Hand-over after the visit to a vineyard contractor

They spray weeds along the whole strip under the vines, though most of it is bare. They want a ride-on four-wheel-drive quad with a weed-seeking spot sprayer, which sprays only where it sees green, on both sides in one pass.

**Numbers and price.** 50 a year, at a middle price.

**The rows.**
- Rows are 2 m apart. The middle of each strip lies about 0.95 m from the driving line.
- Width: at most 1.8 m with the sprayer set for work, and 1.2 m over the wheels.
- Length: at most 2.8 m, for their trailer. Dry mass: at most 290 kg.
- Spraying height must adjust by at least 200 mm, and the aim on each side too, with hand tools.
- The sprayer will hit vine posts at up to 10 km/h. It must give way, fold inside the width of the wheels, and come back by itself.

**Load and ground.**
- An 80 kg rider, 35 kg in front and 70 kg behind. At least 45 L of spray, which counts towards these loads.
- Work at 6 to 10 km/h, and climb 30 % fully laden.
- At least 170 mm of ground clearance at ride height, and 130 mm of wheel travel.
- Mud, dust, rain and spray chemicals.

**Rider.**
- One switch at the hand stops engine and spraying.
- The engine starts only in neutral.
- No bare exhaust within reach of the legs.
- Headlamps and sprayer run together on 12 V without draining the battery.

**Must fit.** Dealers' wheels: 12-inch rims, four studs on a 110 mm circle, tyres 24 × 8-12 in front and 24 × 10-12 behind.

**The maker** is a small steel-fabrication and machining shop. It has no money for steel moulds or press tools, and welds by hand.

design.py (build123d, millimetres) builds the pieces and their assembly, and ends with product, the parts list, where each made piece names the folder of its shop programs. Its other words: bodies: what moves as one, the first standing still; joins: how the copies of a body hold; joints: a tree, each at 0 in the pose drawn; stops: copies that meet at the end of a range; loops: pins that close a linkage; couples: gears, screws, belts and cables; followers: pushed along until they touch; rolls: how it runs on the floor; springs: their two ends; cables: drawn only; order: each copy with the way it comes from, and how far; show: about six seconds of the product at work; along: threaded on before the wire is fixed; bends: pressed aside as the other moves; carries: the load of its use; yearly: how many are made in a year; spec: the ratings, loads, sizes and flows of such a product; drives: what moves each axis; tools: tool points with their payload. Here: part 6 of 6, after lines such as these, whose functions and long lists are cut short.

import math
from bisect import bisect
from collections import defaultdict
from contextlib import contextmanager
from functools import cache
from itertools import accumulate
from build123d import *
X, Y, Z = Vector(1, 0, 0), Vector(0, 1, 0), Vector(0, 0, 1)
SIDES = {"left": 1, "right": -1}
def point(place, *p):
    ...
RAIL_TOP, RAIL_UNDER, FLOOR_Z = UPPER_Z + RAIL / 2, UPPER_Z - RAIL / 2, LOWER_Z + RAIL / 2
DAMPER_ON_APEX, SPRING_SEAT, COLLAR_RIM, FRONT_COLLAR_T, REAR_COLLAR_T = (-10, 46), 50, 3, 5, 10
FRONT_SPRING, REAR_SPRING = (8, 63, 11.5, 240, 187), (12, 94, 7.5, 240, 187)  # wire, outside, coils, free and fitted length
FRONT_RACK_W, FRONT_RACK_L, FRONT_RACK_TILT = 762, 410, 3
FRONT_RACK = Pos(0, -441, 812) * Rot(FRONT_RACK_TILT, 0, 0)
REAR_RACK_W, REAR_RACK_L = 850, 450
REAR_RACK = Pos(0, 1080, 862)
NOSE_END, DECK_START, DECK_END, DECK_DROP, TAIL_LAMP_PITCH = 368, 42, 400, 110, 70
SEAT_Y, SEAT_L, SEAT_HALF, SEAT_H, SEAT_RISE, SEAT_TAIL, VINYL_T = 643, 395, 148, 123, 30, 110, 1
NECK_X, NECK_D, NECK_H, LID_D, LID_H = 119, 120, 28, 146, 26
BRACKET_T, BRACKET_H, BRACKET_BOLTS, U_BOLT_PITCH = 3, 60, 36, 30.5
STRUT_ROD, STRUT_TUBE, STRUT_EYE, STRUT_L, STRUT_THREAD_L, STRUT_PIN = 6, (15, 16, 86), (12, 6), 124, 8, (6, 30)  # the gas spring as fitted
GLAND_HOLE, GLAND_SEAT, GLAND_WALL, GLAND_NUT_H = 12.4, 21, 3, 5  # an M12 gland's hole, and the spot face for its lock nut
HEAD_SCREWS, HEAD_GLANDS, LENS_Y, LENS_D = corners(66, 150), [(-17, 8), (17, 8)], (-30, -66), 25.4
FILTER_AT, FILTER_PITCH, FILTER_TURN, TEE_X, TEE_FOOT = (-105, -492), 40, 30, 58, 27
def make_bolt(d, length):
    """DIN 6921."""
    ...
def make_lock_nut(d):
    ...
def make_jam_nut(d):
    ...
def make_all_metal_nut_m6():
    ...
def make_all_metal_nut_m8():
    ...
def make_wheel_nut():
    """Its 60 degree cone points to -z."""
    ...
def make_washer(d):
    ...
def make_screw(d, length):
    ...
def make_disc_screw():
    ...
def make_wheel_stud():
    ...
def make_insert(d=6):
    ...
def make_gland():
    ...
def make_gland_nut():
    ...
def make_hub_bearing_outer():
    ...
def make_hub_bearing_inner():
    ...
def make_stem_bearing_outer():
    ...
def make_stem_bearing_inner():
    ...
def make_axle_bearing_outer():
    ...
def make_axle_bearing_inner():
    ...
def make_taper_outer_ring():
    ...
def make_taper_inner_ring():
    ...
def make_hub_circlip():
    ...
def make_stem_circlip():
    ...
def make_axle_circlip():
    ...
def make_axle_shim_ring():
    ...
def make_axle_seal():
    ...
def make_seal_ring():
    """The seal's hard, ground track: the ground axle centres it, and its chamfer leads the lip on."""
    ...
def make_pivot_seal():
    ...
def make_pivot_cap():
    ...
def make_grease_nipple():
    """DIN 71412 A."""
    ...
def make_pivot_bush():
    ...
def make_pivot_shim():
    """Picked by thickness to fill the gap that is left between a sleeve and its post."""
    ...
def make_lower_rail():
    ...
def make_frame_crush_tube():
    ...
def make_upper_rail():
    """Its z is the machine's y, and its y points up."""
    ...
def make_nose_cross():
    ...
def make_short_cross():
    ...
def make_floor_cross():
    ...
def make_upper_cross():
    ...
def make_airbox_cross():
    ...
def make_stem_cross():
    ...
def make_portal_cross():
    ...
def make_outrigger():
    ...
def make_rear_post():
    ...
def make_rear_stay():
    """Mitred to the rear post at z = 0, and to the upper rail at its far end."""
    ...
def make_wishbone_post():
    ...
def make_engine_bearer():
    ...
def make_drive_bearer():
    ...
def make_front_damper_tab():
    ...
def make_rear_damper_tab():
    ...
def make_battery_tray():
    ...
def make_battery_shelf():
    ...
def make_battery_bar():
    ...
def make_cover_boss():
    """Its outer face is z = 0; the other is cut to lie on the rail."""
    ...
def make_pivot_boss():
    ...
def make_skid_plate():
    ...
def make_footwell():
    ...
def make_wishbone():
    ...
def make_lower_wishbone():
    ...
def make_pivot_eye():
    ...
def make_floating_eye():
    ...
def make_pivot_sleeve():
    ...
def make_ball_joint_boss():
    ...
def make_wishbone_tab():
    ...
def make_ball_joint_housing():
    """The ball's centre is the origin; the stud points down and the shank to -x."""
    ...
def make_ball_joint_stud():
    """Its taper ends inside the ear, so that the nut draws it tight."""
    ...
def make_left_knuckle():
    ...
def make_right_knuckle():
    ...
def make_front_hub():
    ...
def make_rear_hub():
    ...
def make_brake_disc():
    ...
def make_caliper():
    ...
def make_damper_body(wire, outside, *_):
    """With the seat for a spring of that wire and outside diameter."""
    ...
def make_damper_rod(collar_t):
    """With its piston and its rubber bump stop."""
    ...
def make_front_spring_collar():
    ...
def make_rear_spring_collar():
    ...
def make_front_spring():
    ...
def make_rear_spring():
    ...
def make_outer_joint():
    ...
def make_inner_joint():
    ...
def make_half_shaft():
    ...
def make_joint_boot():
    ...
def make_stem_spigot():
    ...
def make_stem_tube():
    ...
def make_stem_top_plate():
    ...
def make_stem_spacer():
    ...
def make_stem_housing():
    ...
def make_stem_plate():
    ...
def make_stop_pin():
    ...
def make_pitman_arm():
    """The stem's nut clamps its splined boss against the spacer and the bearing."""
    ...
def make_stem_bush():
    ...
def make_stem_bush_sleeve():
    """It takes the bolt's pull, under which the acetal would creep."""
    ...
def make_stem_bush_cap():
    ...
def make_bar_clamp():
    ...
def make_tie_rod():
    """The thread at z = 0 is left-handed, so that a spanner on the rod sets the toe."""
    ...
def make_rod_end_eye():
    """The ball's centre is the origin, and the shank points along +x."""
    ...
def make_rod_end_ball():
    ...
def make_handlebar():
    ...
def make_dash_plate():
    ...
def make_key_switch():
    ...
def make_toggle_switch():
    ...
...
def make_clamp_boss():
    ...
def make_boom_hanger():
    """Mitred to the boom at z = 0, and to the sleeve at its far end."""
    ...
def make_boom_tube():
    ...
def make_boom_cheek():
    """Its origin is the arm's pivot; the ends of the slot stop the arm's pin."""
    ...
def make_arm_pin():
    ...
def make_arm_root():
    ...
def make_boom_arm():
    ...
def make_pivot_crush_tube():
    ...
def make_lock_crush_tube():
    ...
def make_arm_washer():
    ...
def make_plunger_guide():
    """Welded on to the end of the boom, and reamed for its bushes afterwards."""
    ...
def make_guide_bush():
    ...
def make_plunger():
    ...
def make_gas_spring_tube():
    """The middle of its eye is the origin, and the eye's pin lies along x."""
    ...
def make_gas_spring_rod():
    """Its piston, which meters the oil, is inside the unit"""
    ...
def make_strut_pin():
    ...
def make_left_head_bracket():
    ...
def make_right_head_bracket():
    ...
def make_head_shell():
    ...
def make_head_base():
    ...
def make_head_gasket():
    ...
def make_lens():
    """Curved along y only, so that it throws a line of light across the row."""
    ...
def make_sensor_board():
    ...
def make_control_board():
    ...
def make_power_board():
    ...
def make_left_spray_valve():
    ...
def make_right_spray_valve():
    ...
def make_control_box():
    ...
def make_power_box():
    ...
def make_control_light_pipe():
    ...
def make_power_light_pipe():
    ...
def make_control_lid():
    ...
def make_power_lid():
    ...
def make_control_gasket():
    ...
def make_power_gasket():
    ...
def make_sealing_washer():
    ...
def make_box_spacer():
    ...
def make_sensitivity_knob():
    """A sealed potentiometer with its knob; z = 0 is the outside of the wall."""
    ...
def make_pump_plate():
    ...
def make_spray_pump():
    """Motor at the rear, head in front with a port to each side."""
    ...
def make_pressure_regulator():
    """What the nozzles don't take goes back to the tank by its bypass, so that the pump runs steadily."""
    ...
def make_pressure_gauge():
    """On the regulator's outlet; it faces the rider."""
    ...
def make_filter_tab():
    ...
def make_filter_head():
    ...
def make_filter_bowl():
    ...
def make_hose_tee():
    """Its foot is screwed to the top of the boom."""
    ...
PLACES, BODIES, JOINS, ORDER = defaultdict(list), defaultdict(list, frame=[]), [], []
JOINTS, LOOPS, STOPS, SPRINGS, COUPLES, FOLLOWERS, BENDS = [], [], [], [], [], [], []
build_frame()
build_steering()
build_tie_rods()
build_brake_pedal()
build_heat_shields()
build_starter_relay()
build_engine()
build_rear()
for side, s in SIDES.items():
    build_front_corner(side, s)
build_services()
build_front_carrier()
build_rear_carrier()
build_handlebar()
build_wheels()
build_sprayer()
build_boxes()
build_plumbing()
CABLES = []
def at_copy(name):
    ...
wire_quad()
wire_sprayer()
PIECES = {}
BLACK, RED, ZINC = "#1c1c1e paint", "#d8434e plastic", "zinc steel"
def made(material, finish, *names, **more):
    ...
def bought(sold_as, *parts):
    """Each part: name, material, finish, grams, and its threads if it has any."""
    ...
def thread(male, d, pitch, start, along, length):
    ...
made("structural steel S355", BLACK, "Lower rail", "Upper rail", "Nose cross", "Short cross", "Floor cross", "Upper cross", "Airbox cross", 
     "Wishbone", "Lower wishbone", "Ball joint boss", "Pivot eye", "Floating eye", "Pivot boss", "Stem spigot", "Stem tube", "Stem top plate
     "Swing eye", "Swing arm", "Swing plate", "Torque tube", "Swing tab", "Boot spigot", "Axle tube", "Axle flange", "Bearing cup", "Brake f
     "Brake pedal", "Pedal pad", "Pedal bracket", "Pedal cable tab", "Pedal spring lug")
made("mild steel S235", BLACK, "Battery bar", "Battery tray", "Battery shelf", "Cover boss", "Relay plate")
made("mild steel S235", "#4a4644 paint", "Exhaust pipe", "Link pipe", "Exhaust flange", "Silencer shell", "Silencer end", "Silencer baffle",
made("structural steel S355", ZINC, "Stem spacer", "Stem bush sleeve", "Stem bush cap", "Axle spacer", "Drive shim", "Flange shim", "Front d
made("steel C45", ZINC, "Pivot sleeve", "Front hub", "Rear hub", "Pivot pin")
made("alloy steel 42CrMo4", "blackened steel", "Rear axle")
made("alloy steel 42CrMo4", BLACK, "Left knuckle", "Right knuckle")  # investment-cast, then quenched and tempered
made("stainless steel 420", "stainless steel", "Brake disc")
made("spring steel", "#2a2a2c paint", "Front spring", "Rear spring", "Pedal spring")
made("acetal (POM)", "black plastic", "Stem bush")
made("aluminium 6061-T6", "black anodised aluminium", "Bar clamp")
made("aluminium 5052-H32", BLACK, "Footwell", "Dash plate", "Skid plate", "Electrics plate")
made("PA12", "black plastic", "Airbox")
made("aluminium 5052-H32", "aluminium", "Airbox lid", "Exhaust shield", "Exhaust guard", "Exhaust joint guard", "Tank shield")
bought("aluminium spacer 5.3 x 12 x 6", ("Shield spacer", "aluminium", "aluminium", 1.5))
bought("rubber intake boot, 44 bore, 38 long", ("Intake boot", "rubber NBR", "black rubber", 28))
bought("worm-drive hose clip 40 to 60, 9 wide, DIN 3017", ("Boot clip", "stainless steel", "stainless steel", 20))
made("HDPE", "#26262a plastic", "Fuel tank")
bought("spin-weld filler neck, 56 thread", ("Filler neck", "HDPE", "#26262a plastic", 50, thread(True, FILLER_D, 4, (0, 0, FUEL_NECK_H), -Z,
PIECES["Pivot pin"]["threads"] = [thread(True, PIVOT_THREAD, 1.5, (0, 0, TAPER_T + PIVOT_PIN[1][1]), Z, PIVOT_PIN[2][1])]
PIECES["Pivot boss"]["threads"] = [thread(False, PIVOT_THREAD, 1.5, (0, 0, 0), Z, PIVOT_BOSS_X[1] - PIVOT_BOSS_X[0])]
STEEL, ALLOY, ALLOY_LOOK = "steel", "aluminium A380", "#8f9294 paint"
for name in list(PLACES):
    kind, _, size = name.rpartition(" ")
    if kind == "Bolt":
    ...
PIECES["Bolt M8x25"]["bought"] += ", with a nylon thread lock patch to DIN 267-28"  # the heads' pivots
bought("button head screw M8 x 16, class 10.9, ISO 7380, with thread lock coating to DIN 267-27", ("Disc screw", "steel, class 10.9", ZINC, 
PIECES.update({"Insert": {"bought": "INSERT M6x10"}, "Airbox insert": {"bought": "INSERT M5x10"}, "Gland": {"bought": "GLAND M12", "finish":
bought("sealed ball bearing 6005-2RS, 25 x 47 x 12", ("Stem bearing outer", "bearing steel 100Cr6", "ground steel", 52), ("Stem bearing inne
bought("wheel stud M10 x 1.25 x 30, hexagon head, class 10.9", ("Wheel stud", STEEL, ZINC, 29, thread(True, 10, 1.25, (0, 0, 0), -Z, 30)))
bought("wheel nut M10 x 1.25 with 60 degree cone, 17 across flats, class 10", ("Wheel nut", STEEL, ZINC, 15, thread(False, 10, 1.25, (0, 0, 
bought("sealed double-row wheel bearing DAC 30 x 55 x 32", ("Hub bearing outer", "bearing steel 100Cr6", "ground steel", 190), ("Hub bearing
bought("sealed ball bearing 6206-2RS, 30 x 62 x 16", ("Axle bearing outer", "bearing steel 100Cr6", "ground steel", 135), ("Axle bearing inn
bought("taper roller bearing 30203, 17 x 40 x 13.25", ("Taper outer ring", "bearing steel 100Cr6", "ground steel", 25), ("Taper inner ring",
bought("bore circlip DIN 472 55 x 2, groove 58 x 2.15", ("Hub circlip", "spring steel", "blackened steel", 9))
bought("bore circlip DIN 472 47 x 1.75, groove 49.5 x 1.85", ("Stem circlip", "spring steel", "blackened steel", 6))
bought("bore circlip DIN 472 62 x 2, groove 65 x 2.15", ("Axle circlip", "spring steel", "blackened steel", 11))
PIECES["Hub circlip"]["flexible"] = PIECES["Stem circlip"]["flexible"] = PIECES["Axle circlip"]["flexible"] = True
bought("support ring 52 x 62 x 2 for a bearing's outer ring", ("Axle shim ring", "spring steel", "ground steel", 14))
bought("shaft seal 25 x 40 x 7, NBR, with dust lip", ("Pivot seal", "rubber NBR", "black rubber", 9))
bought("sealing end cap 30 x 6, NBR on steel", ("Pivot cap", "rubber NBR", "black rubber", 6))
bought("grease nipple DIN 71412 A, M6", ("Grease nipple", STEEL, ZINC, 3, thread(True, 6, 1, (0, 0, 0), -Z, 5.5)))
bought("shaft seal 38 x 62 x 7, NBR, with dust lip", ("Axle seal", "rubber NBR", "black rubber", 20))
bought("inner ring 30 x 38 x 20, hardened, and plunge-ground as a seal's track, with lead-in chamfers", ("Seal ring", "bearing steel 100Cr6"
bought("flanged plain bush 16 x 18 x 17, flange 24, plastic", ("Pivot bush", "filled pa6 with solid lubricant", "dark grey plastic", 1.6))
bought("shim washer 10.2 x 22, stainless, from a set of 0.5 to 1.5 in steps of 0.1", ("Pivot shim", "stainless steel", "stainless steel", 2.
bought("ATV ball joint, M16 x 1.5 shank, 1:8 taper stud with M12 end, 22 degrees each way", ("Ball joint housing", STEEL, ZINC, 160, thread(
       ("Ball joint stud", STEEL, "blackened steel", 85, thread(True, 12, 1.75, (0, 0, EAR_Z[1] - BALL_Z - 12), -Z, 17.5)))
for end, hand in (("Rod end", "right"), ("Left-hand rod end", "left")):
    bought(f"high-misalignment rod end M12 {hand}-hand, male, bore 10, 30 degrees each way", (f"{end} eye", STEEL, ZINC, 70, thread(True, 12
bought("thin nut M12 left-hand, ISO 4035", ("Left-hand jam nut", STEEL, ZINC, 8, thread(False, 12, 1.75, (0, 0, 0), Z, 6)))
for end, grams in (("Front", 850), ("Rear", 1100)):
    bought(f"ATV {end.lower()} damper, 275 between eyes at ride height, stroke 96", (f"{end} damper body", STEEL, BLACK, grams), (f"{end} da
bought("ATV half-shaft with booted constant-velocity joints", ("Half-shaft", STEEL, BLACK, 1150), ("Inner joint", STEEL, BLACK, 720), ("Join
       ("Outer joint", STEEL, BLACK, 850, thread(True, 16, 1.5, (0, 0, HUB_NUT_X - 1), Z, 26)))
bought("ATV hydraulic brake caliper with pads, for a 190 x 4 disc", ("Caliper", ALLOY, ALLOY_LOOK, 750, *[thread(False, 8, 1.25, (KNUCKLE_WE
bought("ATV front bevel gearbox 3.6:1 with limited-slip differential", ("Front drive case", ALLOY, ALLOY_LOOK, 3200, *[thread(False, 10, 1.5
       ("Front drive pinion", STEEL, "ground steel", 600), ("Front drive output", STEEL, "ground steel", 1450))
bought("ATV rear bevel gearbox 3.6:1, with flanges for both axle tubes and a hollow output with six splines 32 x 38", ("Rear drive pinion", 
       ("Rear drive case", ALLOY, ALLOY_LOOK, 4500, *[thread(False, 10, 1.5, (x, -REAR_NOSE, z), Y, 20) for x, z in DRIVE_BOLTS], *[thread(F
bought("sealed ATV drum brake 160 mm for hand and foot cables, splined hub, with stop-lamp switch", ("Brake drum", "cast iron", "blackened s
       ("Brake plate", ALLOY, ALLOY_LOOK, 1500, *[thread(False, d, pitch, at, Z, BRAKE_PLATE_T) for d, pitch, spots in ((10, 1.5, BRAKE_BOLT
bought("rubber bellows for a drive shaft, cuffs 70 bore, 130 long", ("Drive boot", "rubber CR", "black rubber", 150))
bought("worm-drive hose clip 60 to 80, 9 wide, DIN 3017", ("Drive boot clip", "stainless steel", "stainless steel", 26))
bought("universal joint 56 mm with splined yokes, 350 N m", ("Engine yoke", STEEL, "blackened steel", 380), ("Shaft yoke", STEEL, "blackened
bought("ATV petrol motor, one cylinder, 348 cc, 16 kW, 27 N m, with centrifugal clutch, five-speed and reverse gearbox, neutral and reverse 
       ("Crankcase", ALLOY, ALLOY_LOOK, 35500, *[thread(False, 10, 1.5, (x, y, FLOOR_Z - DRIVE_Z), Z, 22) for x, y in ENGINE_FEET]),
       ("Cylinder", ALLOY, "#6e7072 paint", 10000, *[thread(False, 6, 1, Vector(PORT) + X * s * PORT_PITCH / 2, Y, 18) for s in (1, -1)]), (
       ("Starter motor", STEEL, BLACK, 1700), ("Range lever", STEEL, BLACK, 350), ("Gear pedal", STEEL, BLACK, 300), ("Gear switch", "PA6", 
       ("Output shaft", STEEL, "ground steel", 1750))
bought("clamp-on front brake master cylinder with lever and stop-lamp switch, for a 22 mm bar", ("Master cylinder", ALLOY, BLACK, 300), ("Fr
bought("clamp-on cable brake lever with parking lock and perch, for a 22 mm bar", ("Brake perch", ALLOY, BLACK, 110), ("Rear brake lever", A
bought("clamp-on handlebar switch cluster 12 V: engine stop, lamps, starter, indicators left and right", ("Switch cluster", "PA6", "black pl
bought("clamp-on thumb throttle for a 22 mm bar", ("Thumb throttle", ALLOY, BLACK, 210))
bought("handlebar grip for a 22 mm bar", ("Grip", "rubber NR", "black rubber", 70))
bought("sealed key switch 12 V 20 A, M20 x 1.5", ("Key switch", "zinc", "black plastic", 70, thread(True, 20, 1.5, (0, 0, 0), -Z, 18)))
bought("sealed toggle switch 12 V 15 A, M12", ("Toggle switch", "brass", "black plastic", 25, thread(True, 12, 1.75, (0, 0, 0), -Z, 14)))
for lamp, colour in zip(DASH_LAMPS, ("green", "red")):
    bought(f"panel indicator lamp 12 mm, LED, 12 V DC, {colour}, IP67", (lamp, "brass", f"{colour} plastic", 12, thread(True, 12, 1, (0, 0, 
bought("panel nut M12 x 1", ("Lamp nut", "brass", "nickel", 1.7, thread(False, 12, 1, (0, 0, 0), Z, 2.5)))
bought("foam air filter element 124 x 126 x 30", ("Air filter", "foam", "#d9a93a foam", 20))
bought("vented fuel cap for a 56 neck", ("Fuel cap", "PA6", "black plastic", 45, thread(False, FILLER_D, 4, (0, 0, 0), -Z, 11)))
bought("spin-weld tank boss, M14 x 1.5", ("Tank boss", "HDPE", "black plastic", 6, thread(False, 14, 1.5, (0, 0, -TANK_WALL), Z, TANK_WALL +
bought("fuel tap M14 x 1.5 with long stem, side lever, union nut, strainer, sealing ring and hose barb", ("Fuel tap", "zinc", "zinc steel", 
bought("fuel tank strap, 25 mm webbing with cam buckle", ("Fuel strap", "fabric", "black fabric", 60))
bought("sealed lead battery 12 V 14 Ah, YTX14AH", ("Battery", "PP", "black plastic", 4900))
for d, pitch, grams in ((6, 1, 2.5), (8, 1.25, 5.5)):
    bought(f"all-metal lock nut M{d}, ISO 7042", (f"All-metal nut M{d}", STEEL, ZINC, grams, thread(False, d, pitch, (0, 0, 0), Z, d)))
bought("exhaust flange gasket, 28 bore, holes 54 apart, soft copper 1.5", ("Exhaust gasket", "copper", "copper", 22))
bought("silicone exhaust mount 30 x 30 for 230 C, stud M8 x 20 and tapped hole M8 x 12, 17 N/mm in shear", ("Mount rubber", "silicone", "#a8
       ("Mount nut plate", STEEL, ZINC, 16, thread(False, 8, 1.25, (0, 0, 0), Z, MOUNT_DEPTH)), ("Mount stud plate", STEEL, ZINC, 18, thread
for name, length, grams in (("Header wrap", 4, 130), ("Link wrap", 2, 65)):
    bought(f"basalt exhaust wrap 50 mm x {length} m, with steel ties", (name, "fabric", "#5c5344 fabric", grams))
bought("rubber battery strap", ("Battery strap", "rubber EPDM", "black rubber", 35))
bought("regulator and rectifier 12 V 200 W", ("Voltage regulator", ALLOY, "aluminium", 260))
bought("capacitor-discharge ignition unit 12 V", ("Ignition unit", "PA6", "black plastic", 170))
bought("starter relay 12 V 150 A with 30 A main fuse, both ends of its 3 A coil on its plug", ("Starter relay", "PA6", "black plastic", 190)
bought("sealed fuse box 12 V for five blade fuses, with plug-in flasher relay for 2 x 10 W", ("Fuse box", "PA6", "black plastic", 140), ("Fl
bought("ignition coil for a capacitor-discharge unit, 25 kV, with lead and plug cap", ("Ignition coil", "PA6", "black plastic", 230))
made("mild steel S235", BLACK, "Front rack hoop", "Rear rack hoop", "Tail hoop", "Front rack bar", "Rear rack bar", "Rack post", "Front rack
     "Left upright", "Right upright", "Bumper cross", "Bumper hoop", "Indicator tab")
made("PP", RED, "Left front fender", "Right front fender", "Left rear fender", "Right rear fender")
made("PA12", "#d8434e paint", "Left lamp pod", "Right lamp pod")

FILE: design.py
made("aluminium 5052-H32", BLACK, "Nose panel", "Seat pan")
made("aluminium 5052-H32", "#d8434e paint", "Rear deck")
made("PP", "#202022 plastic", "Tank cover")
made("foam", "#c9a56a foam", "Seat foam")
made("leather", "#242426 leather", "Seat cover")
made("HDPE", "#f4f4f2 plastic", "Spray tank")
bought("weld-on tank neck, 120 thread", ("Tank neck", "HDPE", "#2a2c34 plastic", 95, thread(True, NECK_D, 4, (0, 0, NECK_H), -Z, 22)))
bought("vented screw lid for a 120 tank neck", ("Tank lid", "PP", "#2a2c34 plastic", 130, thread(False, NECK_D, 4, (0, 0, 0), -Z, LID_H - 5)))
bought("tank outlet elbow with shut-off valve, grommet, dip tube and 40 mesh foot strainer, 8 mm hose", ("Tank outlet", "PP", "grey plastic", 60), ("Outlet grommet", "rubber EPDM", "black rubber", 8))
bought("tank return elbow with grommet and agitator jet, 8 mm hose", ("Tank return", "PP", "grey plastic", 45), ("Return grommet", "rubber EPDM", "black rubber", 8))
bought("tank drain with ball valve and swivel union, M14 x 1.5", ("Drain valve", "PP", "black plastic", 30, thread(True, 14, 1.5, (0, 0, 0), Z, 9)))
bought("endless cam-buckle lashing strap, 25 mm webbing", ("Tank strap", "fabric", "#3f86d8 fabric", 90))
bought("ATV wheel 12 x 6.5, 4 x 110 with cone seats, with tubeless tyre 24 x 8-12", ("Front tyre", "rubber NR", "#2c2d31 rubber", 5700), ("Front rim", "steel", "#9a9c9e paint", 3000))
bought("ATV wheel 12 x 7.5, 4 x 110 with cone seats, with tubeless tyre 24 x 10-12", ("Rear tyre", "rubber NR", "#2c2d31 rubber", 7000), ("Rear rim", "steel", "#9a9c9e paint", 3300))
bought("round headlamp 104 mm, 12 V 30 W", ("Headlamp", "steel", "#8e8c8a paint", 260), ("Headlamp glass", "glass", "#c9ccd2 plastic", 120))
bought("round amber indicator 46 mm, 12 V 10 W, M6 stud", ("Indicator", "PC", "#c8643c plastic", 50, thread(True, 6, 1, (0, 0, 0), -Z, 14)))
bought("stop and tail lamp 12 V 21 and 5 W, with outlets for the indicators, two M6 studs", ("Tail lamp", "PC", "#a01818 plastic", 140, *[thread(True, 6, 1, (s * TAIL_LAMP_PITCH / 2, 0, 0), -Z, 12) for s in (1, -1)]))
made("mild steel S235", BLACK, "Mast", "Mast cap", "Box stalk", "Box plate", "Mast bracket", "Boom sleeve", "Clamp boss", "Boom tube", "Plunger guide", "Arm root", "Boom arm", "Filter tab")
made("structural steel S355", BLACK, "Boom hanger", "Boom cheek", "Left head bracket", "Right head bracket")
bought("slotted spring pin 8 x 40, ISO 8752", ("Arm pin", "spring steel", "blackened steel", 9))
made("mild steel S235", BLACK, "Frame crush tube", "Mast crush tube", "Pivot crush tube", "Lock crush tube")
made("stainless steel 303", "stainless steel", "Plunger")
bought("wrapped composite bush 18 x 20 x 20", ("Guide bush", "mild steel strip with sintered bronze and PTFE lining", "tin-plated steel", 9))
bought("gas spring 6/15, stroke 40, 300 N, with eye and M6 rod end, oil-damped in any position to 50 mm/s over its whole extension, free in compression",
       ("Gas spring tube", STEEL, BLACK, 55), ("Gas spring rod", STEEL, "chrome", 17, thread(True, STRUT_ROD, 1, (0, 0, STRUT_L), Z, STRUT_THREAD_L)))
bought("slotted spring pin 6 x 30, ISO 8752", ("Strut pin", "spring steel", "blackened steel", 4))
made("PA12", "#eef0f4 paint", "Head shell", "Head base")
made("PA12", "#8b9098 paint", "Control box")
made("PA12", "#787c82 paint", "Power box")
for box, length in (("Control", 60), ("Power", 42)):
    bought(f"panel light pipe 5 x {length}", (f"{box} light pipe", "polycarbonate", "clear", 1))
bought("gland lock nut M12 x 1.5", ("Gland nut", "PA6", "black plastic", 1, thread(False, 12, 1.5, (0, 0, 0), Z, GLAND_NUT_H)))
made("aluminium 5052-H32", "#8b9098 paint", "Control lid", "Power lid")
made("foam", "#1e1e20 foam", "Head gasket", "Control gasket", "Power gasket", "Airbox gasket")  # closed-cell EPDM
bought("bonded sealing washer M6, 6.7 x 11 x 1", ("Sealing washer", STEEL, ZINC, 0.5))
made("FR4", "green plastic", "Sensor board", "Control board", "Power board")
made("aluminium 5052-H32", "#9ea3aa paint", "Pump plate")
bought("U-bolt M8 for 22 mm tube, zinc plated", ("U bolt", "steel", ZINC, 45, *[thread(True, 8, 1.25, (0, -40, s * U_BOLT_PITCH / 2), Y, 22) for s in (1, -1)]))
bought("nylon thrust washer 8.4 x 16 x 2.4", ("Arm washer", "PA6", "white plastic", 0.4))
bought("nylon spacer 6.6 x 14 x 17", ("Box spacer", "PA6", "black plastic", 2))
bought("round plano-convex cylinder lens 25.4 mm, focal length 35", ("Lens", "acrylic", "clear", 2))
for side in SIDES:
    bought(f"solenoid spray valve 12 V 6 W with swivel lance and flat-fan nozzle, {side} hand", (f"{side.title()} spray valve", "acetal (POM)", "black plastic", 190))
bought("sealed potentiometer 10k with knob", ("Sensitivity knob", "ABS", "black plastic", 18, thread(True, 12, 1.75, (0, 0, 0), -Z, 14)))
bought("diaphragm pump 12 V 84 W, 6 L/min at 4 bar, with pressure switch", ("Spray pump", "steel", "#2b2d33 paint", 1900))
bought("hose tee with foot, 8 mm hose", ("Hose tee", "PP", "black plastic", 14))
bought("bypass pressure regulator 1 to 4 bar, 10 L/min, with 40 mm gauge, 8 mm hose", ("Pressure regulator", "PP", "#33363c plastic", 150), ("Pressure gauge", "ABS", "#33363c plastic", 50))
bought("line filter, 80 mesh, 8 mm hose", ("Filter head", "PP", "#26282c plastic", 170, *[thread(False, 6, 1, (s * FILTER_PITCH / 2, 0, 0), -Z, 14) for s in (1, -1)]), ("Filter bowl", "PP", "#bdb7ac plastic", 160))


def copies(piece, shape):
    return [place * shape for place in PLACES[piece]]


if __name__ == "__main__":
    assembly = Compound(children=[
        *copies("Lower rail", make_lower_rail()),  # Lower rail
        *copies("Floor cross", make_floor_cross()),  # Floor cross
        *copies("Short cross", make_short_cross()),  # Short cross
        *copies("Nose cross", make_nose_cross()),  # Nose cross
        *copies("Frame crush tube", make_frame_crush_tube()),  # Frame crush tube
        *copies("Engine bearer", make_engine_bearer()),  # Engine bearer
        *copies("Drive bearer", make_drive_bearer()),  # Drive bearer
        *copies("Outrigger", make_outrigger()),  # Outrigger
        *copies("Wishbone post", make_wishbone_post()),  # Wishbone post
        *copies("Rear post", make_rear_post()),  # Rear post
        *copies("Pivot boss", make_pivot_boss()),  # Pivot boss
        *copies("Stem plate", make_stem_plate()),  # Stem plate
        *copies("Stem housing", make_stem_housing()),  # Stem housing
        *copies("Stop pin", make_stop_pin()),  # Stop pin
        *copies("Portal cross", make_portal_cross()),  # Portal cross
        *copies("Upper rail", make_upper_rail()),  # Upper rail
        *copies("Rear stay", make_rear_stay()),  # Rear stay
        *copies("Front damper tab", make_front_damper_tab()),  # Front damper tab
        *copies("Cover boss", make_cover_boss()),  # Cover boss
        *copies("Upper cross", make_upper_cross()),  # Upper cross
        *copies("Rear damper tab", make_rear_damper_tab()),  # Rear damper tab
        *copies("Airbox cross", make_airbox_cross()),  # Airbox cross
        *copies("Battery bar", make_battery_bar()),  # Battery bar
        *copies("Pedal bracket", make_pedal_bracket()),  # Pedal bracket
        *copies("Pedal cable tab", make_pedal_cable_tab()),  # Pedal cable tab
        *copies("Pedal spring lug", make_pedal_spring_lug()),  # Pedal spring lug
        *copies("Relay plate", make_relay_plate()),  # Relay plate
        *copies("Stem cross", make_stem_cross()),  # Stem cross
        *copies("Stem bearing outer", make_stem_bearing_outer()),  # Stem bearing outer
        *copies("Stem bearing inner", make_stem_bearing_inner()),  # Stem bearing inner
        *copies("Stem circlip", make_stem_circlip()),  # Stem circlip
        *copies("Stem tube", make_stem_tube()),  # Stem tube
        *copies("Stem spigot", make_stem_spigot()),  # Stem spigot
        *copies("Stem top plate", make_stem_top_plate()),  # Stem top plate
        *copies("Stem spacer", make_stem_spacer()),  # Stem spacer
        *copies("Pitman arm", make_pitman_arm()),  # Pitman arm
        *copies("Lock nut M12", make_lock_nut(12)),  # Lock nut M12
        *copies("Stem bush", make_stem_bush()),  # Stem bush
        *copies("Stem bush sleeve", make_stem_bush_sleeve()),  # Stem bush sleeve
        *copies("Stem bush cap", make_stem_bush_cap()),  # Stem bush cap
        *copies("Bolt M8x80", make_bolt(8, 80)),  # Bolt M8x80
        *copies("Lock nut M8", make_lock_nut(8)),  # Lock nut M8
        *copies("Tie rod", make_tie_rod()),  # Tie rod
        *copies("Left-hand rod end eye", make_rod_end_eye()),  # Left-hand rod end eye
        *copies("Left-hand rod end ball", make_rod_end_ball()),  # Left-hand rod end ball
        *copies("Left-hand jam nut", make_jam_nut(12)),  # Left-hand jam nut
        *copies("Rod end eye", make_rod_end_eye()),  # Rod end eye
        *copies("Rod end ball", make_rod_end_ball()),  # Rod end ball
        *copies("Jam nut M12", make_jam_nut(12)),  # Jam nut M12
        *copies("Bolt M10x50", make_bolt(10, 50)),  # Bolt M10x50
        *copies("Lock nut M10", make_lock_nut(10)),  # Lock nut M10
        *copies("Brake pedal", make_brake_pedal()),  # Brake pedal
        *copies("Pivot eye", make_pivot_eye()),  # Pivot eye
        *copies("Floating eye", make_floating_eye()),  # Floating eye
        *copies("Pedal pad", make_pedal_pad()),  # Pedal pad
        *copies("Pivot bush", make_pivot_bush()),  # Pivot bush
        *copies("Pivot sleeve", make_pivot_sleeve()),  # Pivot sleeve
        *copies("Pivot shim", make_pivot_shim()),  # Pivot shim
        *copies("Bolt M10x65", make_bolt(10, 65)),  # Bolt M10x65
        *copies("Pedal spring", make_pedal_spring()),  # Pedal spring
        *copies("Exhaust shield", make_exhaust_shield()),  # Exhaust shield
        *copies("Screw 4.8x13", make_screw(4.8, 13)),  # Screw 4.8x13
        *copies("Shield spacer", make_shield_spacer()),  # Shield spacer
        *copies("Tank shield", make_tank_shield()),  # Tank shield
        *copies("Screw 4.8x16", make_screw(4.8, 16)),  # Screw 4.8x16
        *copies("Starter relay", make_starter_relay()),  # Starter relay
        *copies("Bolt M5x16", make_bolt(5, 16)),  # Bolt M5x16
        *copies("Lock nut M5", make_lock_nut(5)),  # Lock nut M5
        *copies("Silencer shell", make_silencer_shell()),  # Silencer shell
        *copies("Silencer baffle", make_silencer_baffle()),  # Silencer baffle
        *copies("Silencer end", make_silencer_end()),  # Silencer end
        *copies("Tail pipe", make_tail_pipe()),  # Tail pipe
        *copies("Silencer hanger", make_silencer_hanger()),  # Silencer hanger
        *copies("Mount nut plate", make_mount_nut_plate()),  # Mount nut plate
        *copies("Mount rubber", make_mount_rubber()),  # Mount rubber
        *copies("Mount stud plate", make_mount_stud_plate()),  # Mount stud plate
        *copies("All-metal nut M8", make_all_metal_nut_m8()),  # All-metal nut M8
        *copies("Bolt M8x40", make_bolt(8, 40)),  # Bolt M8x40
        *copies("Link pipe", make_link_pipe()),  # Link pipe
        *copies("Exhaust flange", make_exhaust_flange()),  # Exhaust flange
        *copies("Bolt M8x45", make_bolt(8, 45)),  # Bolt M8x45
        *copies("Exhaust pipe", make_exhaust_pipe()),  # Exhaust pipe
        *copies("Exhaust gasket", make_exhaust_gasket()),  # Exhaust gasket
        *copies("Exhaust guard", make_exhaust_guard()),  # Exhaust guard
        *copies("Exhaust joint guard", make_exhaust_joint_guard()),  # Exhaust joint guard
        *copies("Bolt M6x20", make_bolt(6, 20)),  # Bolt M6x20
        *copies("All-metal nut M6", make_all_metal_nut_m6()),  # All-metal nut M6
        *copies("Crankcase", make_crankcase()),  # Crankcase
        *copies("Cylinder", make_cylinder()),  # Cylinder
        *copies("Carburettor", make_carburettor()),  # Carburettor
        *copies("Starter motor", make_starter_motor()),  # Starter motor
        *copies("Range lever", make_range_lever()),  # Range lever
        *copies("Gear pedal", make_gear_pedal()),  # Gear pedal
        *copies("Gear switch", make_gear_switch()),  # Gear switch
        *copies("Output shaft", make_output_shaft()),  # Output shaft
        *copies("Bolt M10x25", make_bolt(10, 25)),  # Bolt M10x25
        *copies("Header wrap", make_header_wrap()),  # Header wrap
        *copies("Link wrap", make_link_wrap()),  # Link wrap
        *copies("Intake boot", make_intake_boot()),  # Intake boot
        *copies("Boot clip", make_boot_clip()),  # Boot clip
        *copies("Airbox", make_airbox()),  # Airbox
        *copies("Airbox insert", make_insert(5)),  # Airbox insert
        *copies("Air filter", make_air_filter()),  # Air filter
        *copies("Airbox gasket", make_airbox_gasket()),  # Airbox gasket
        *copies("Airbox lid", make_airbox_lid()),  # Airbox lid
        *copies("Bolt M5x12", make_bolt(5, 12)),  # Bolt M5x12
        *copies("Front drive shim", make_front_drive_shim()),  # Front drive shim
        *copies("Front drive case", make_front_drive_case()),  # Front drive case
        *copies("Front drive pinion", make_front_drive_pinion()),  # Front drive pinion
        *copies("Front drive output", make_front_drive_output()),  # Front drive output
        *copies("Engine yoke", make_engine_yoke()),  # Engine yoke
        *copies("Joint cross", make_joint_cross()),  # Joint cross
        *copies("Shaft yoke", make_shaft_yoke()),  # Shaft yoke
        *copies("Torque tube", make_torque_tube()),  # Torque tube
        *copies("Swing plate", make_swing_plate()),  # Swing plate
        *copies("Swing tab", make_swing_tab()),  # Swing tab
        *copies("Swing arm", make_swing_arm()),  # Swing arm
        *copies("Swing eye", make_swing_eye()),  # Swing eye
        *copies("Axle tube", make_axle_tube()),  # Axle tube
        *copies("Axle flange", make_axle_flange()),  # Axle flange
        *copies("Brake flange", make_brake_flange()),  # Brake flange
        *copies("Boot spigot", make_boot_spigot()),  # Boot spigot
        *copies("Drive boot", make_drive_boot()),  # Drive boot
        *copies("Drive boot clip", make_drive_boot_clip()),  # Drive boot clip
        *copies("Bearing cup", make_bearing_cup()),  # Bearing cup
        *copies("Taper outer ring", make_taper_outer_ring()),  # Taper outer ring
        *copies("Taper inner ring", make_taper_inner_ring()),  # Taper inner ring
        *copies("Pivot seal", make_pivot_seal()),  # Pivot seal
        *copies("Pivot cap", make_pivot_cap()),  # Pivot cap
        *copies("Grease nipple", make_grease_nipple()),  # Grease nipple
        *copies("Pivot pin", make_pivot_pin()),  # Pivot pin
        *copies("Jam nut M27", make_jam_nut(27)),  # Jam nut M27
        *copies("Prop tube", make_prop_tube()),  # Prop tube
        *copies("Front prop tube", make_front_prop_tube()),  # Front prop tube
        *copies("Prop coupling", make_prop_coupling()),  # Prop coupling
        *copies("Drive shim", make_drive_shim()),  # Drive shim
        *copies("Flange shim", make_flange_shim()),  # Flange shim
        *copies("Rear drive case", make_rear_drive_case()),  # Rear drive case
        *copies("Rear drive pinion", make_rear_drive_pinion()),  # Rear drive pinion
        *copies("Rear drive output", make_rear_drive_output()),  # Rear drive output
        *copies("Brake drum", make_brake_drum()),  # Brake drum
        *copies("Rear axle", make_rear_axle()),  # Rear axle
        *copies("Axle spacer", make_axle_spacer()),  # Axle spacer
        *copies("Axle shim ring", make_axle_shim_ring()),  # Axle shim ring
        *copies("Axle bearing outer", make_axle_bearing_outer()),  # Axle bearing outer
        *copies("Axle bearing inner", make_axle_bearing_inner()),  # Axle bearing inner
        *copies("Axle circlip", make_axle_circlip()),  # Axle circlip
        *copies("Axle seal", make_axle_seal()),  # Axle seal
        *copies("Seal ring", make_seal_ring()),  # Seal ring
        *copies("Brake plate", make_brake_plate()),  # Brake plate
        *copies("Brake cover", make_brake_cover()),  # Brake cover
        *copies("Bolt M10x20", make_bolt(10, 20)),  # Bolt M10x20
        *copies("Bolt M10x30", make_bolt(10, 30)),  # Bolt M10x30
        *copies("Rear hub", make_rear_hub()),  # Rear hub
        *copies("Wheel stud", make_wheel_stud()),  # Wheel stud
        *copies("Washer M20", make_washer(20)),  # Washer M20
        *copies("Lock nut M20", make_lock_nut(20)),  # Lock nut M20
        *copies("Rear damper body", make_damper_body(*REAR_SPRING)),  # Rear damper body
        *copies("Rear damper rod", make_damper_rod(REAR_COLLAR_T)),  # Rear damper rod
        *copies("Rear spring", make_rear_spring()),  # Rear spring
        *copies("Rear spring collar", make_rear_spring_collar()),  # Rear spring collar
        *copies("Left knuckle", make_left_knuckle()),  # Left knuckle
        *copies("Hub bearing outer", make_hub_bearing_outer()),  # Hub bearing outer
        *copies("Hub bearing inner", make_hub_bearing_inner()),  # Hub bearing inner
        *copies("Hub circlip", make_hub_circlip()),  # Hub circlip
        *copies("Front hub", make_front_hub()),  # Front hub
        *copies("Brake disc", make_brake_disc()),  # Brake disc
        *copies("Disc screw", make_disc_screw()),  # Disc screw
        *copies("Lower wishbone", make_lower_wishbone()),  # Lower wishbone
        *copies("Ball joint boss", make_ball_joint_boss()),  # Ball joint boss
        *copies("Ball joint housing", make_ball_joint_housing()),  # Ball joint housing
        *copies("Ball joint stud", make_ball_joint_stud()),  # Ball joint stud
        *copies("Jam nut M16", make_jam_nut(16)),  # Jam nut M16
        *copies("Wishbone", make_wishbone()),  # Wishbone
        *copies("Wishbone tab", make_wishbone_tab()),  # Wishbone tab
        *copies("Half-shaft", make_half_shaft()),  # Half-shaft
        *copies("Joint boot", make_joint_boot()),  # Joint boot
        *copies("Inner joint", make_inner_joint()),  # Inner joint
        *copies("Outer joint", make_outer_joint()),  # Outer joint
        *copies("Washer M16", make_washer(16)),  # Washer M16
        *copies("Lock nut M16", make_lock_nut(16)),  # Lock nut M16
        *copies("Caliper", make_caliper()),  # Caliper
        *copies("Bolt M8x30", make_bolt(8, 30)),  # Bolt M8x30
        *copies("Bolt M10x70", make_bolt(10, 70)),  # Bolt M10x70
        *copies("Front damper body", make_damper_body(*FRONT_SPRING)),  # Front damper body
        *copies("Front damper rod", make_damper_rod(FRONT_COLLAR_T)),  # Front damper rod
        *copies("Front spring", make_front_spring()),  # Front spring
        *copies("Front spring collar", make_front_spring_collar()),  # Front spring collar
        *copies("Right knuckle", make_right_knuckle()),  # Right knuckle
        *copies("Battery tray", make_battery_tray()),  # Battery tray
        *copies("Battery shelf", make_battery_shelf()),  # Battery shelf
        *copies("Battery", make_battery()),  # Battery
        *copies("Battery strap", make_battery_strap()),  # Battery strap
        *copies("Electrics plate", make_electrics_plate()),  # Electrics plate
        *copies("Voltage regulator", make_voltage_regulator()),  # Voltage regulator
        *copies("Fuse box", make_fuse_box()),  # Fuse box
        *copies("Flasher relay", make_flasher_relay()),  # Flasher relay
        *copies("Ignition unit", make_ignition_unit()),  # Ignition unit
        *copies("Ignition coil", make_ignition_coil()),  # Ignition coil
        *copies("Skid plate", make_skid_plate()),  # Skid plate
        *copies("Fuel tank", make_fuel_tank()),  # Fuel tank
        *copies("Filler neck", make_filler_neck()),  # Filler neck
        *copies("Tank boss", make_tank_boss()),  # Tank boss
        *copies("Fuel tap", make_fuel_tap()),  # Fuel tap
        *copies("Fuel strap", make_fuel_strap()),  # Fuel strap
        *copies("Tank cover", make_tank_cover()),  # Tank cover
        *copies("Bolt M6x12", make_bolt(6, 12)),  # Bolt M6x12
        *copies("Fuel cap", make_fuel_cap()),  # Fuel cap
        *copies("Seat pan", make_seat_pan()),  # Seat pan
        *copies("Seat foam", make_seat_foam()),  # Seat foam
        *copies("Seat cover", make_seat_cover()),  # Seat cover
        *copies("Footwell", make_footwell()),  # Footwell
        *copies("Front rack hoop", make_front_rack_hoop()),  # Front rack hoop
        *copies("Front rack bar", make_front_rack_bar()),  # Front rack bar
        *copies("Rack post", make_rack_post()),  # Rack post
        *copies("Left upright", make_left_upright()),  # Left upright
        *copies("Bumper cross", make_bumper_cross()),  # Bumper cross
        *copies("Right upright", make_right_upright()),  # Right upright
        *copies("Filter tab", make_filter_tab()),  # Filter tab
        *copies("Bumper hoop", make_bumper_hoop()),  # Bumper hoop
        *copies("Indicator tab", make_indicator_tab()),  # Indicator tab
        *copies("Rack foot", make_rack_foot()),  # Rack foot
        *copies("Front rack leg", make_front_rack_leg()),  # Front rack leg
        *copies("Nose panel", make_nose_panel()),  # Nose panel
        *copies("Bolt M6x16", make_bolt(6, 16)),  # Bolt M6x16
        *copies("Indicator", make_indicator()),  # Indicator
        *copies("Lock nut M6", make_lock_nut(6)),  # Lock nut M6
        *copies("Left front fender", make_left_front_fender()),  # Left front fender
        *copies("Left lamp pod", make_left_lamp_pod()),  # Left lamp pod
        *copies("Headlamp", make_headlamp()),  # Headlamp
        *copies("Headlamp glass", make_headlamp_glass()),  # Headlamp glass
        *copies("Screw 2.9x9.5", make_screw(2.9, 9.5)),  # Screw 2.9x9.5
        *copies("Right front fender", make_right_front_fender()),  # Right front fender
        *copies("Right lamp pod", make_right_lamp_pod()),  # Right lamp pod
        *copies("Rear rack hoop", make_rear_rack_hoop()),  # Rear rack hoop
        *copies("Rear rack bar", make_rear_rack_bar()),  # Rear rack bar
        *copies("Tail hoop", make_tail_hoop()),  # Tail hoop
        *copies("Rear rack leg", make_rear_rack_leg()),  # Rear rack leg
        *copies("Rear deck", make_rear_deck()),  # Rear deck
        *copies("Tail lamp", make_tail_lamp()),  # Tail lamp
        *copies("Left rear fender", make_left_rear_fender()),  # Left rear fender
        *copies("Right rear fender", make_right_rear_fender()),  # Right rear fender
        *copies("Bar clamp", make_bar_clamp()),  # Bar clamp
        *copies("Handlebar", make_handlebar()),  # Handlebar
        *copies("Dash plate", make_dash_plate()),  # Dash plate
        *copies("Key switch", make_key_switch()),  # Key switch
        *copies("Jam nut M20", make_jam_nut(20)),  # Jam nut M20
        *copies("Toggle switch", make_toggle_switch()),  # Toggle switch
        *copies("Neutral lamp", make_pilot_lamp()),  # Neutral lamp
        *copies("Reverse lamp", make_pilot_lamp()),  # Reverse lamp
        *copies("Lamp nut", make_lamp_nut()),  # Lamp nut
        *copies("Bolt M8x50", make_bolt(8, 50)),  # Bolt M8x50
        *copies("Brake perch", make_brake_perch()),  # Brake perch
        *copies("Rear brake lever", make_rear_brake_lever()),  # Rear brake lever
        *copies("Switch cluster", make_switch_cluster()),  # Switch cluster
        *copies("Grip", make_grip()),  # Grip
        *copies("Master cylinder", make_master_cylinder()),  # Master cylinder
        *copies("Front brake lever", make_front_brake_lever()),  # Front brake lever
        *copies("Thumb throttle", make_thumb_throttle()),  # Thumb throttle
        *copies("Front rim", make_front_rim()),  # Front rim
        *copies("Front tyre", make_front_tyre()),  # Front tyre
        *copies("Wheel nut", make_wheel_nut()),  # Wheel nut
        *copies("Rear rim", make_rear_rim()),  # Rear rim
        *copies("Rear tyre", make_rear_tyre()),  # Rear tyre
        *copies("Mast bracket", make_mast_bracket()),  # Mast bracket
        *copies("U bolt", make_u_bolt()),  # U bolt
        *copies("Mast", make_mast()),  # Mast
        *copies("Mast crush tube", make_mast_crush_tube()),  # Mast crush tube
        *copies("Mast cap", make_mast_cap()),  # Mast cap
        *copies("Box stalk", make_box_stalk()),  # Box stalk
        *copies("Box plate", make_box_plate()),  # Box plate
        *copies("Boom sleeve", make_boom_sleeve()),  # Boom sleeve
        *copies("Clamp boss", make_clamp_boss()),  # Clamp boss
        *copies("Boom hanger", make_boom_hanger()),  # Boom hanger
        *copies("Boom tube", make_boom_tube()),  # Boom tube
        *copies("Plunger guide", make_plunger_guide()),  # Plunger guide

        *copies("Guide bush", make_guide_bush()),  # Guide bush
        *copies("Gas spring tube", make_gas_spring_tube()),  # Gas spring tube
        *copies("Gas spring rod", make_gas_spring_rod()),  # Gas spring rod
        *copies("Strut pin", make_strut_pin()),  # Strut pin
        *copies("Boom cheek", make_boom_cheek()),  # Boom cheek
        *copies("Bolt M8x20", make_bolt(8, 20)),  # Bolt M8x20
        *copies("Jam nut M8", make_jam_nut(8)),  # Jam nut M8
        *copies("Bolt M8x65", make_bolt(8, 65)),  # Bolt M8x65
        *copies("Bolt M6x40", make_bolt(6, 40)),  # Bolt M6x40
        *copies("Plunger", make_plunger()),  # Plunger
        *copies("Arm root", make_arm_root()),  # Arm root
        *copies("Boom arm", make_boom_arm()),  # Boom arm
        *copies("Pivot crush tube", make_pivot_crush_tube()),  # Pivot crush tube
        *copies("Lock crush tube", make_lock_crush_tube()),  # Lock crush tube
        *copies("Arm washer", make_arm_washer()),  # Arm washer
        *copies("Arm pin", make_arm_pin()),  # Arm pin
        *copies("Head base", make_head_base()),  # Head base
        *copies("Insert", make_insert()),  # Insert
        *copies("Lens", make_lens()),  # Lens
        *copies("Gland", make_gland()),  # Gland
        *copies("Gland nut", make_gland_nut()),  # Gland nut
        *copies("Sensor board", make_sensor_board()),  # Sensor board
        *copies("Head gasket", make_head_gasket()),  # Head gasket
        *copies("Head shell", make_head_shell()),  # Head shell
        *copies("Screw 2.9x16", make_screw(2.9, 16)),  # Screw 2.9x16
        *copies("Left head bracket", make_left_head_bracket()),  # Left head bracket
        *copies("Left spray valve", make_left_spray_valve()),  # Left spray valve
        *copies("Bolt M8x25", make_bolt(8, 25)),  # Bolt M8x25
        *copies("Bolt M6x25", make_bolt(6, 25)),  # Bolt M6x25
        *copies("Right head bracket", make_right_head_bracket()),  # Right head bracket
        *copies("Right spray valve", make_right_spray_valve()),  # Right spray valve
        *copies("Hose tee", make_hose_tee()),  # Hose tee
        *copies("Control box", make_control_box()),  # Control box
        *copies("Sealing washer", make_sealing_washer()),  # Sealing washer
        *copies("Box spacer", make_box_spacer()),  # Box spacer
        *copies("Power box", make_power_box()),  # Power box
        *copies("Sensitivity knob", make_sensitivity_knob()),  # Sensitivity knob
        *copies("Control board", make_control_board()),  # Control board
        *copies("Control gasket", make_control_gasket()),  # Control gasket
        *copies("Control lid", make_control_lid()),  # Control lid
        *copies("Control light pipe", make_control_light_pipe()),  # Control light pipe
        *copies("Screw 2.9x13", make_screw(2.9, 13)),  # Screw 2.9x13
        *copies("Power board", make_power_board()),  # Power board
        *copies("Power gasket", make_power_gasket()),  # Power gasket
        *copies("Power lid", make_power_lid()),  # Power lid
        *copies("Power light pipe", make_power_light_pipe()),  # Power light pipe
        *copies("Pump plate", make_pump_plate()),  # Pump plate
        *copies("Spray pump", make_spray_pump()),  # Spray pump
        *copies("Pressure regulator", make_pressure_regulator()),  # Pressure regulator
        *copies("Pressure gauge", make_pressure_gauge()),  # Pressure gauge
        *copies("Filter head", make_filter_head()),  # Filter head
        *copies("Filter bowl", make_filter_bowl()),  # Filter bowl
        *copies("Spray tank", make_spray_tank()),  # Spray tank
        *copies("Drain valve", make_drain_valve()),  # Drain valve
        *copies("Tank strap", make_tank_strap()),  # Tank strap
        *copies("Tank outlet", make_tank_outlet()),  # Tank outlet
        *copies("Outlet grommet", make_outlet_grommet()),  # Outlet grommet
        *copies("Tank return", make_tank_return()),  # Tank return
        *copies("Return grommet", make_return_grommet()),  # Return grommet
        *copies("Tank neck", make_tank_neck()),  # Tank neck
        *copies("Tank lid", make_tank_lid()),  # Tank lid
    ])


def scene(seconds, shaft, **moves):
    rest = {"output shaft": shaft, "steering": 0, "left upper arm": 0, "right upper arm": 0, "swingarm": 0}
    return {"move": rest | {name.replace("_", " "): value for name, value in moves.items()}, "seconds": seconds, "steady": True}


product = {
    "name": "Vineyard quad with a weed-seeking spot sprayer",
    "yearly": 50,
    "pieces": PIECES,
    "bodies": dict(BODIES),
    "joins": JOINS,
    "joints": JOINTS,
    "loops": LOOPS,
    "stops": STOPS,
    "couples": COUPLES,
    "followers": FOLLOWERS,
    "springs": SPRINGS,
    "bends": BENDS,
    "rolls": {"along": [0, -1, 0], "wheels": [["rear axle", "Rear tyre-1", "Rear tyre-2"], ["left wheel", "Front tyre-1"], ["right wheel", "Front tyre-2"]], "driven_by": "rear axle"},
    "drives": [{"joint": "output shaft", "by": ["Crankcase-1", "Output shaft-1"], "rated": 240, "peak": 295, "speed": 11400}],  # torques in first gear, speed in top gear, and the rider is the controller
    "order": ORDER,
    # 12 V rail: battery 12 V 14 Ah, charged through the voltage regulator by the engine's 200 W alternator (17 A); its minus is bolted to the crankcase
    #   starter motor, 150 A: 16 mm2 leads through the starter relay beside the battery; they are dead beyond it until the starter button closes it
    #   start interlock: the relay's coil, 3 A, has its only earth through the gear switch's neutral contact, so the starter can't turn in any gear
    #   main fuse, 30 A, on the starter relay: 4 mm2 to the fuse box and the regulator. Each branch has its own fuse there:
    #   key, 15 A, 1.5 mm2: the key switch, which feeds the next three
    #   ignition, 5 A, 0.5 mm2: stop switch, starter button, master switch and the ignition unit, which the crank pickup triggers, and which fires the plug through the coil;
    #     also the green neutral lamp and the red reverse lamp on the dash, 15 mA each, which the gear switch's two contacts earth
    #   lamps, 7.5 A, 0.75 mm2: two headlamps of 2.5 A and the tail lamp of 0.4 A
    #   signals, 5 A, 0.5 mm2: flasher relay and indicator switch to two lamps of 0.8 A a side; either brake's switch to the stop lamp of 1.8 A
    # Kit rail, 12 V, 15 A fuse in the fuse box, three-core lead of 1.5 mm2 to the power board: its 30 A relay closes only with key, stop switch and master switch on
    #   spray pump, 7 A: 10 A fuse, terminal J2
    #   control board, 1.5 A: 3 A fuse, terminal J3; it makes 5 V for the knob (J4) and the flush switch (J5), and feeds 12 V and RS-485 to the heads (J2, J3)
    #   each sensor board, 0.25 A; its MOSFET switches the solenoid valve, 0.5 A
    # Each thin lead is drawn as one sheath round its supply, return and signal cores; hose clips, and the ties that hold the lines to the frame, aren't drawn
    # Spray circuit: foot strainer, shut-off valve, pump, regulator, filter, tee and the two solenoid valves; the regulator's bypass returns the rest of the 6 L/min to the tank
    # The stop switch cuts the ignition and drops the kit's relay, so that engine, pump and valves all stop
    "cables": CABLES,
    "show": [
        scene(1, 0, boom_height=140, left_head_tilt=25, right_head_tilt=25),
        scene(1, 400, left_upper_arm=9, right_upper_arm=4),
        scene(1, 800, swingarm=4, steering=30, left_upper_arm=1.2, left_breakaway=55),
        scene(1.4, 1360, steering=-30, right_upper_arm=1.2, left_breakaway=0, right_breakaway=55),
        scene(0.8, 1600, right_breakaway=0, rear_brake_lever=15, front_brake_lever=15, brake_pedal=12),
        scene(0.8, 1600, boom_height=0, left_head_tilt=0, right_head_tilt=0, rear_brake_lever=0, front_brake_lever=0, brake_pedal=0)],
    "tools": [{"on": f"Head base-{k}", "at": list(point(at_copy(f"Head base-{k}"), 0, LENS_Y[0], 0)), "payload_kg": 0.2} for k in (1, 2)]
             + [{"on": f"{end} rack bar-3", "at": list(point(rack, 0, length / 2, 0)), "payload_kg": kg} for end, rack, length, kg in (("Front", FRONT_RACK, FRONT_RACK_L, 35), ("Rear", REAR_RACK, REAR_RACK_L, 70))]
             + [{"on": "Seat cover-1", "at": [0, SEAT_Y + SEAT_L / 2, RAIL_TOP + SEAT_H], "payload_kg": 80}],
    "carries": [{"on": ["Seat cover-1"], "newtons": 800}, {"on": [f"Front rack bar-{k}" for k in range(1, 7)], "newtons": 350}, {"on": [f"Rear rack bar-{k}" for k in range(1, 7)], "newtons": 700}],
    "spec": {"grams": 262000, "volts": 12, "watts": 200,  # the mass is an estimate: 240 kg of dry quad and 22 kg of spray kit
             "loads": [{"in": tank, "bar": 0.1} for tank in ("Fuel tank-1", "Spray tank-1")]},  # both tanks are vented, and bear only their sloshing liquid
}
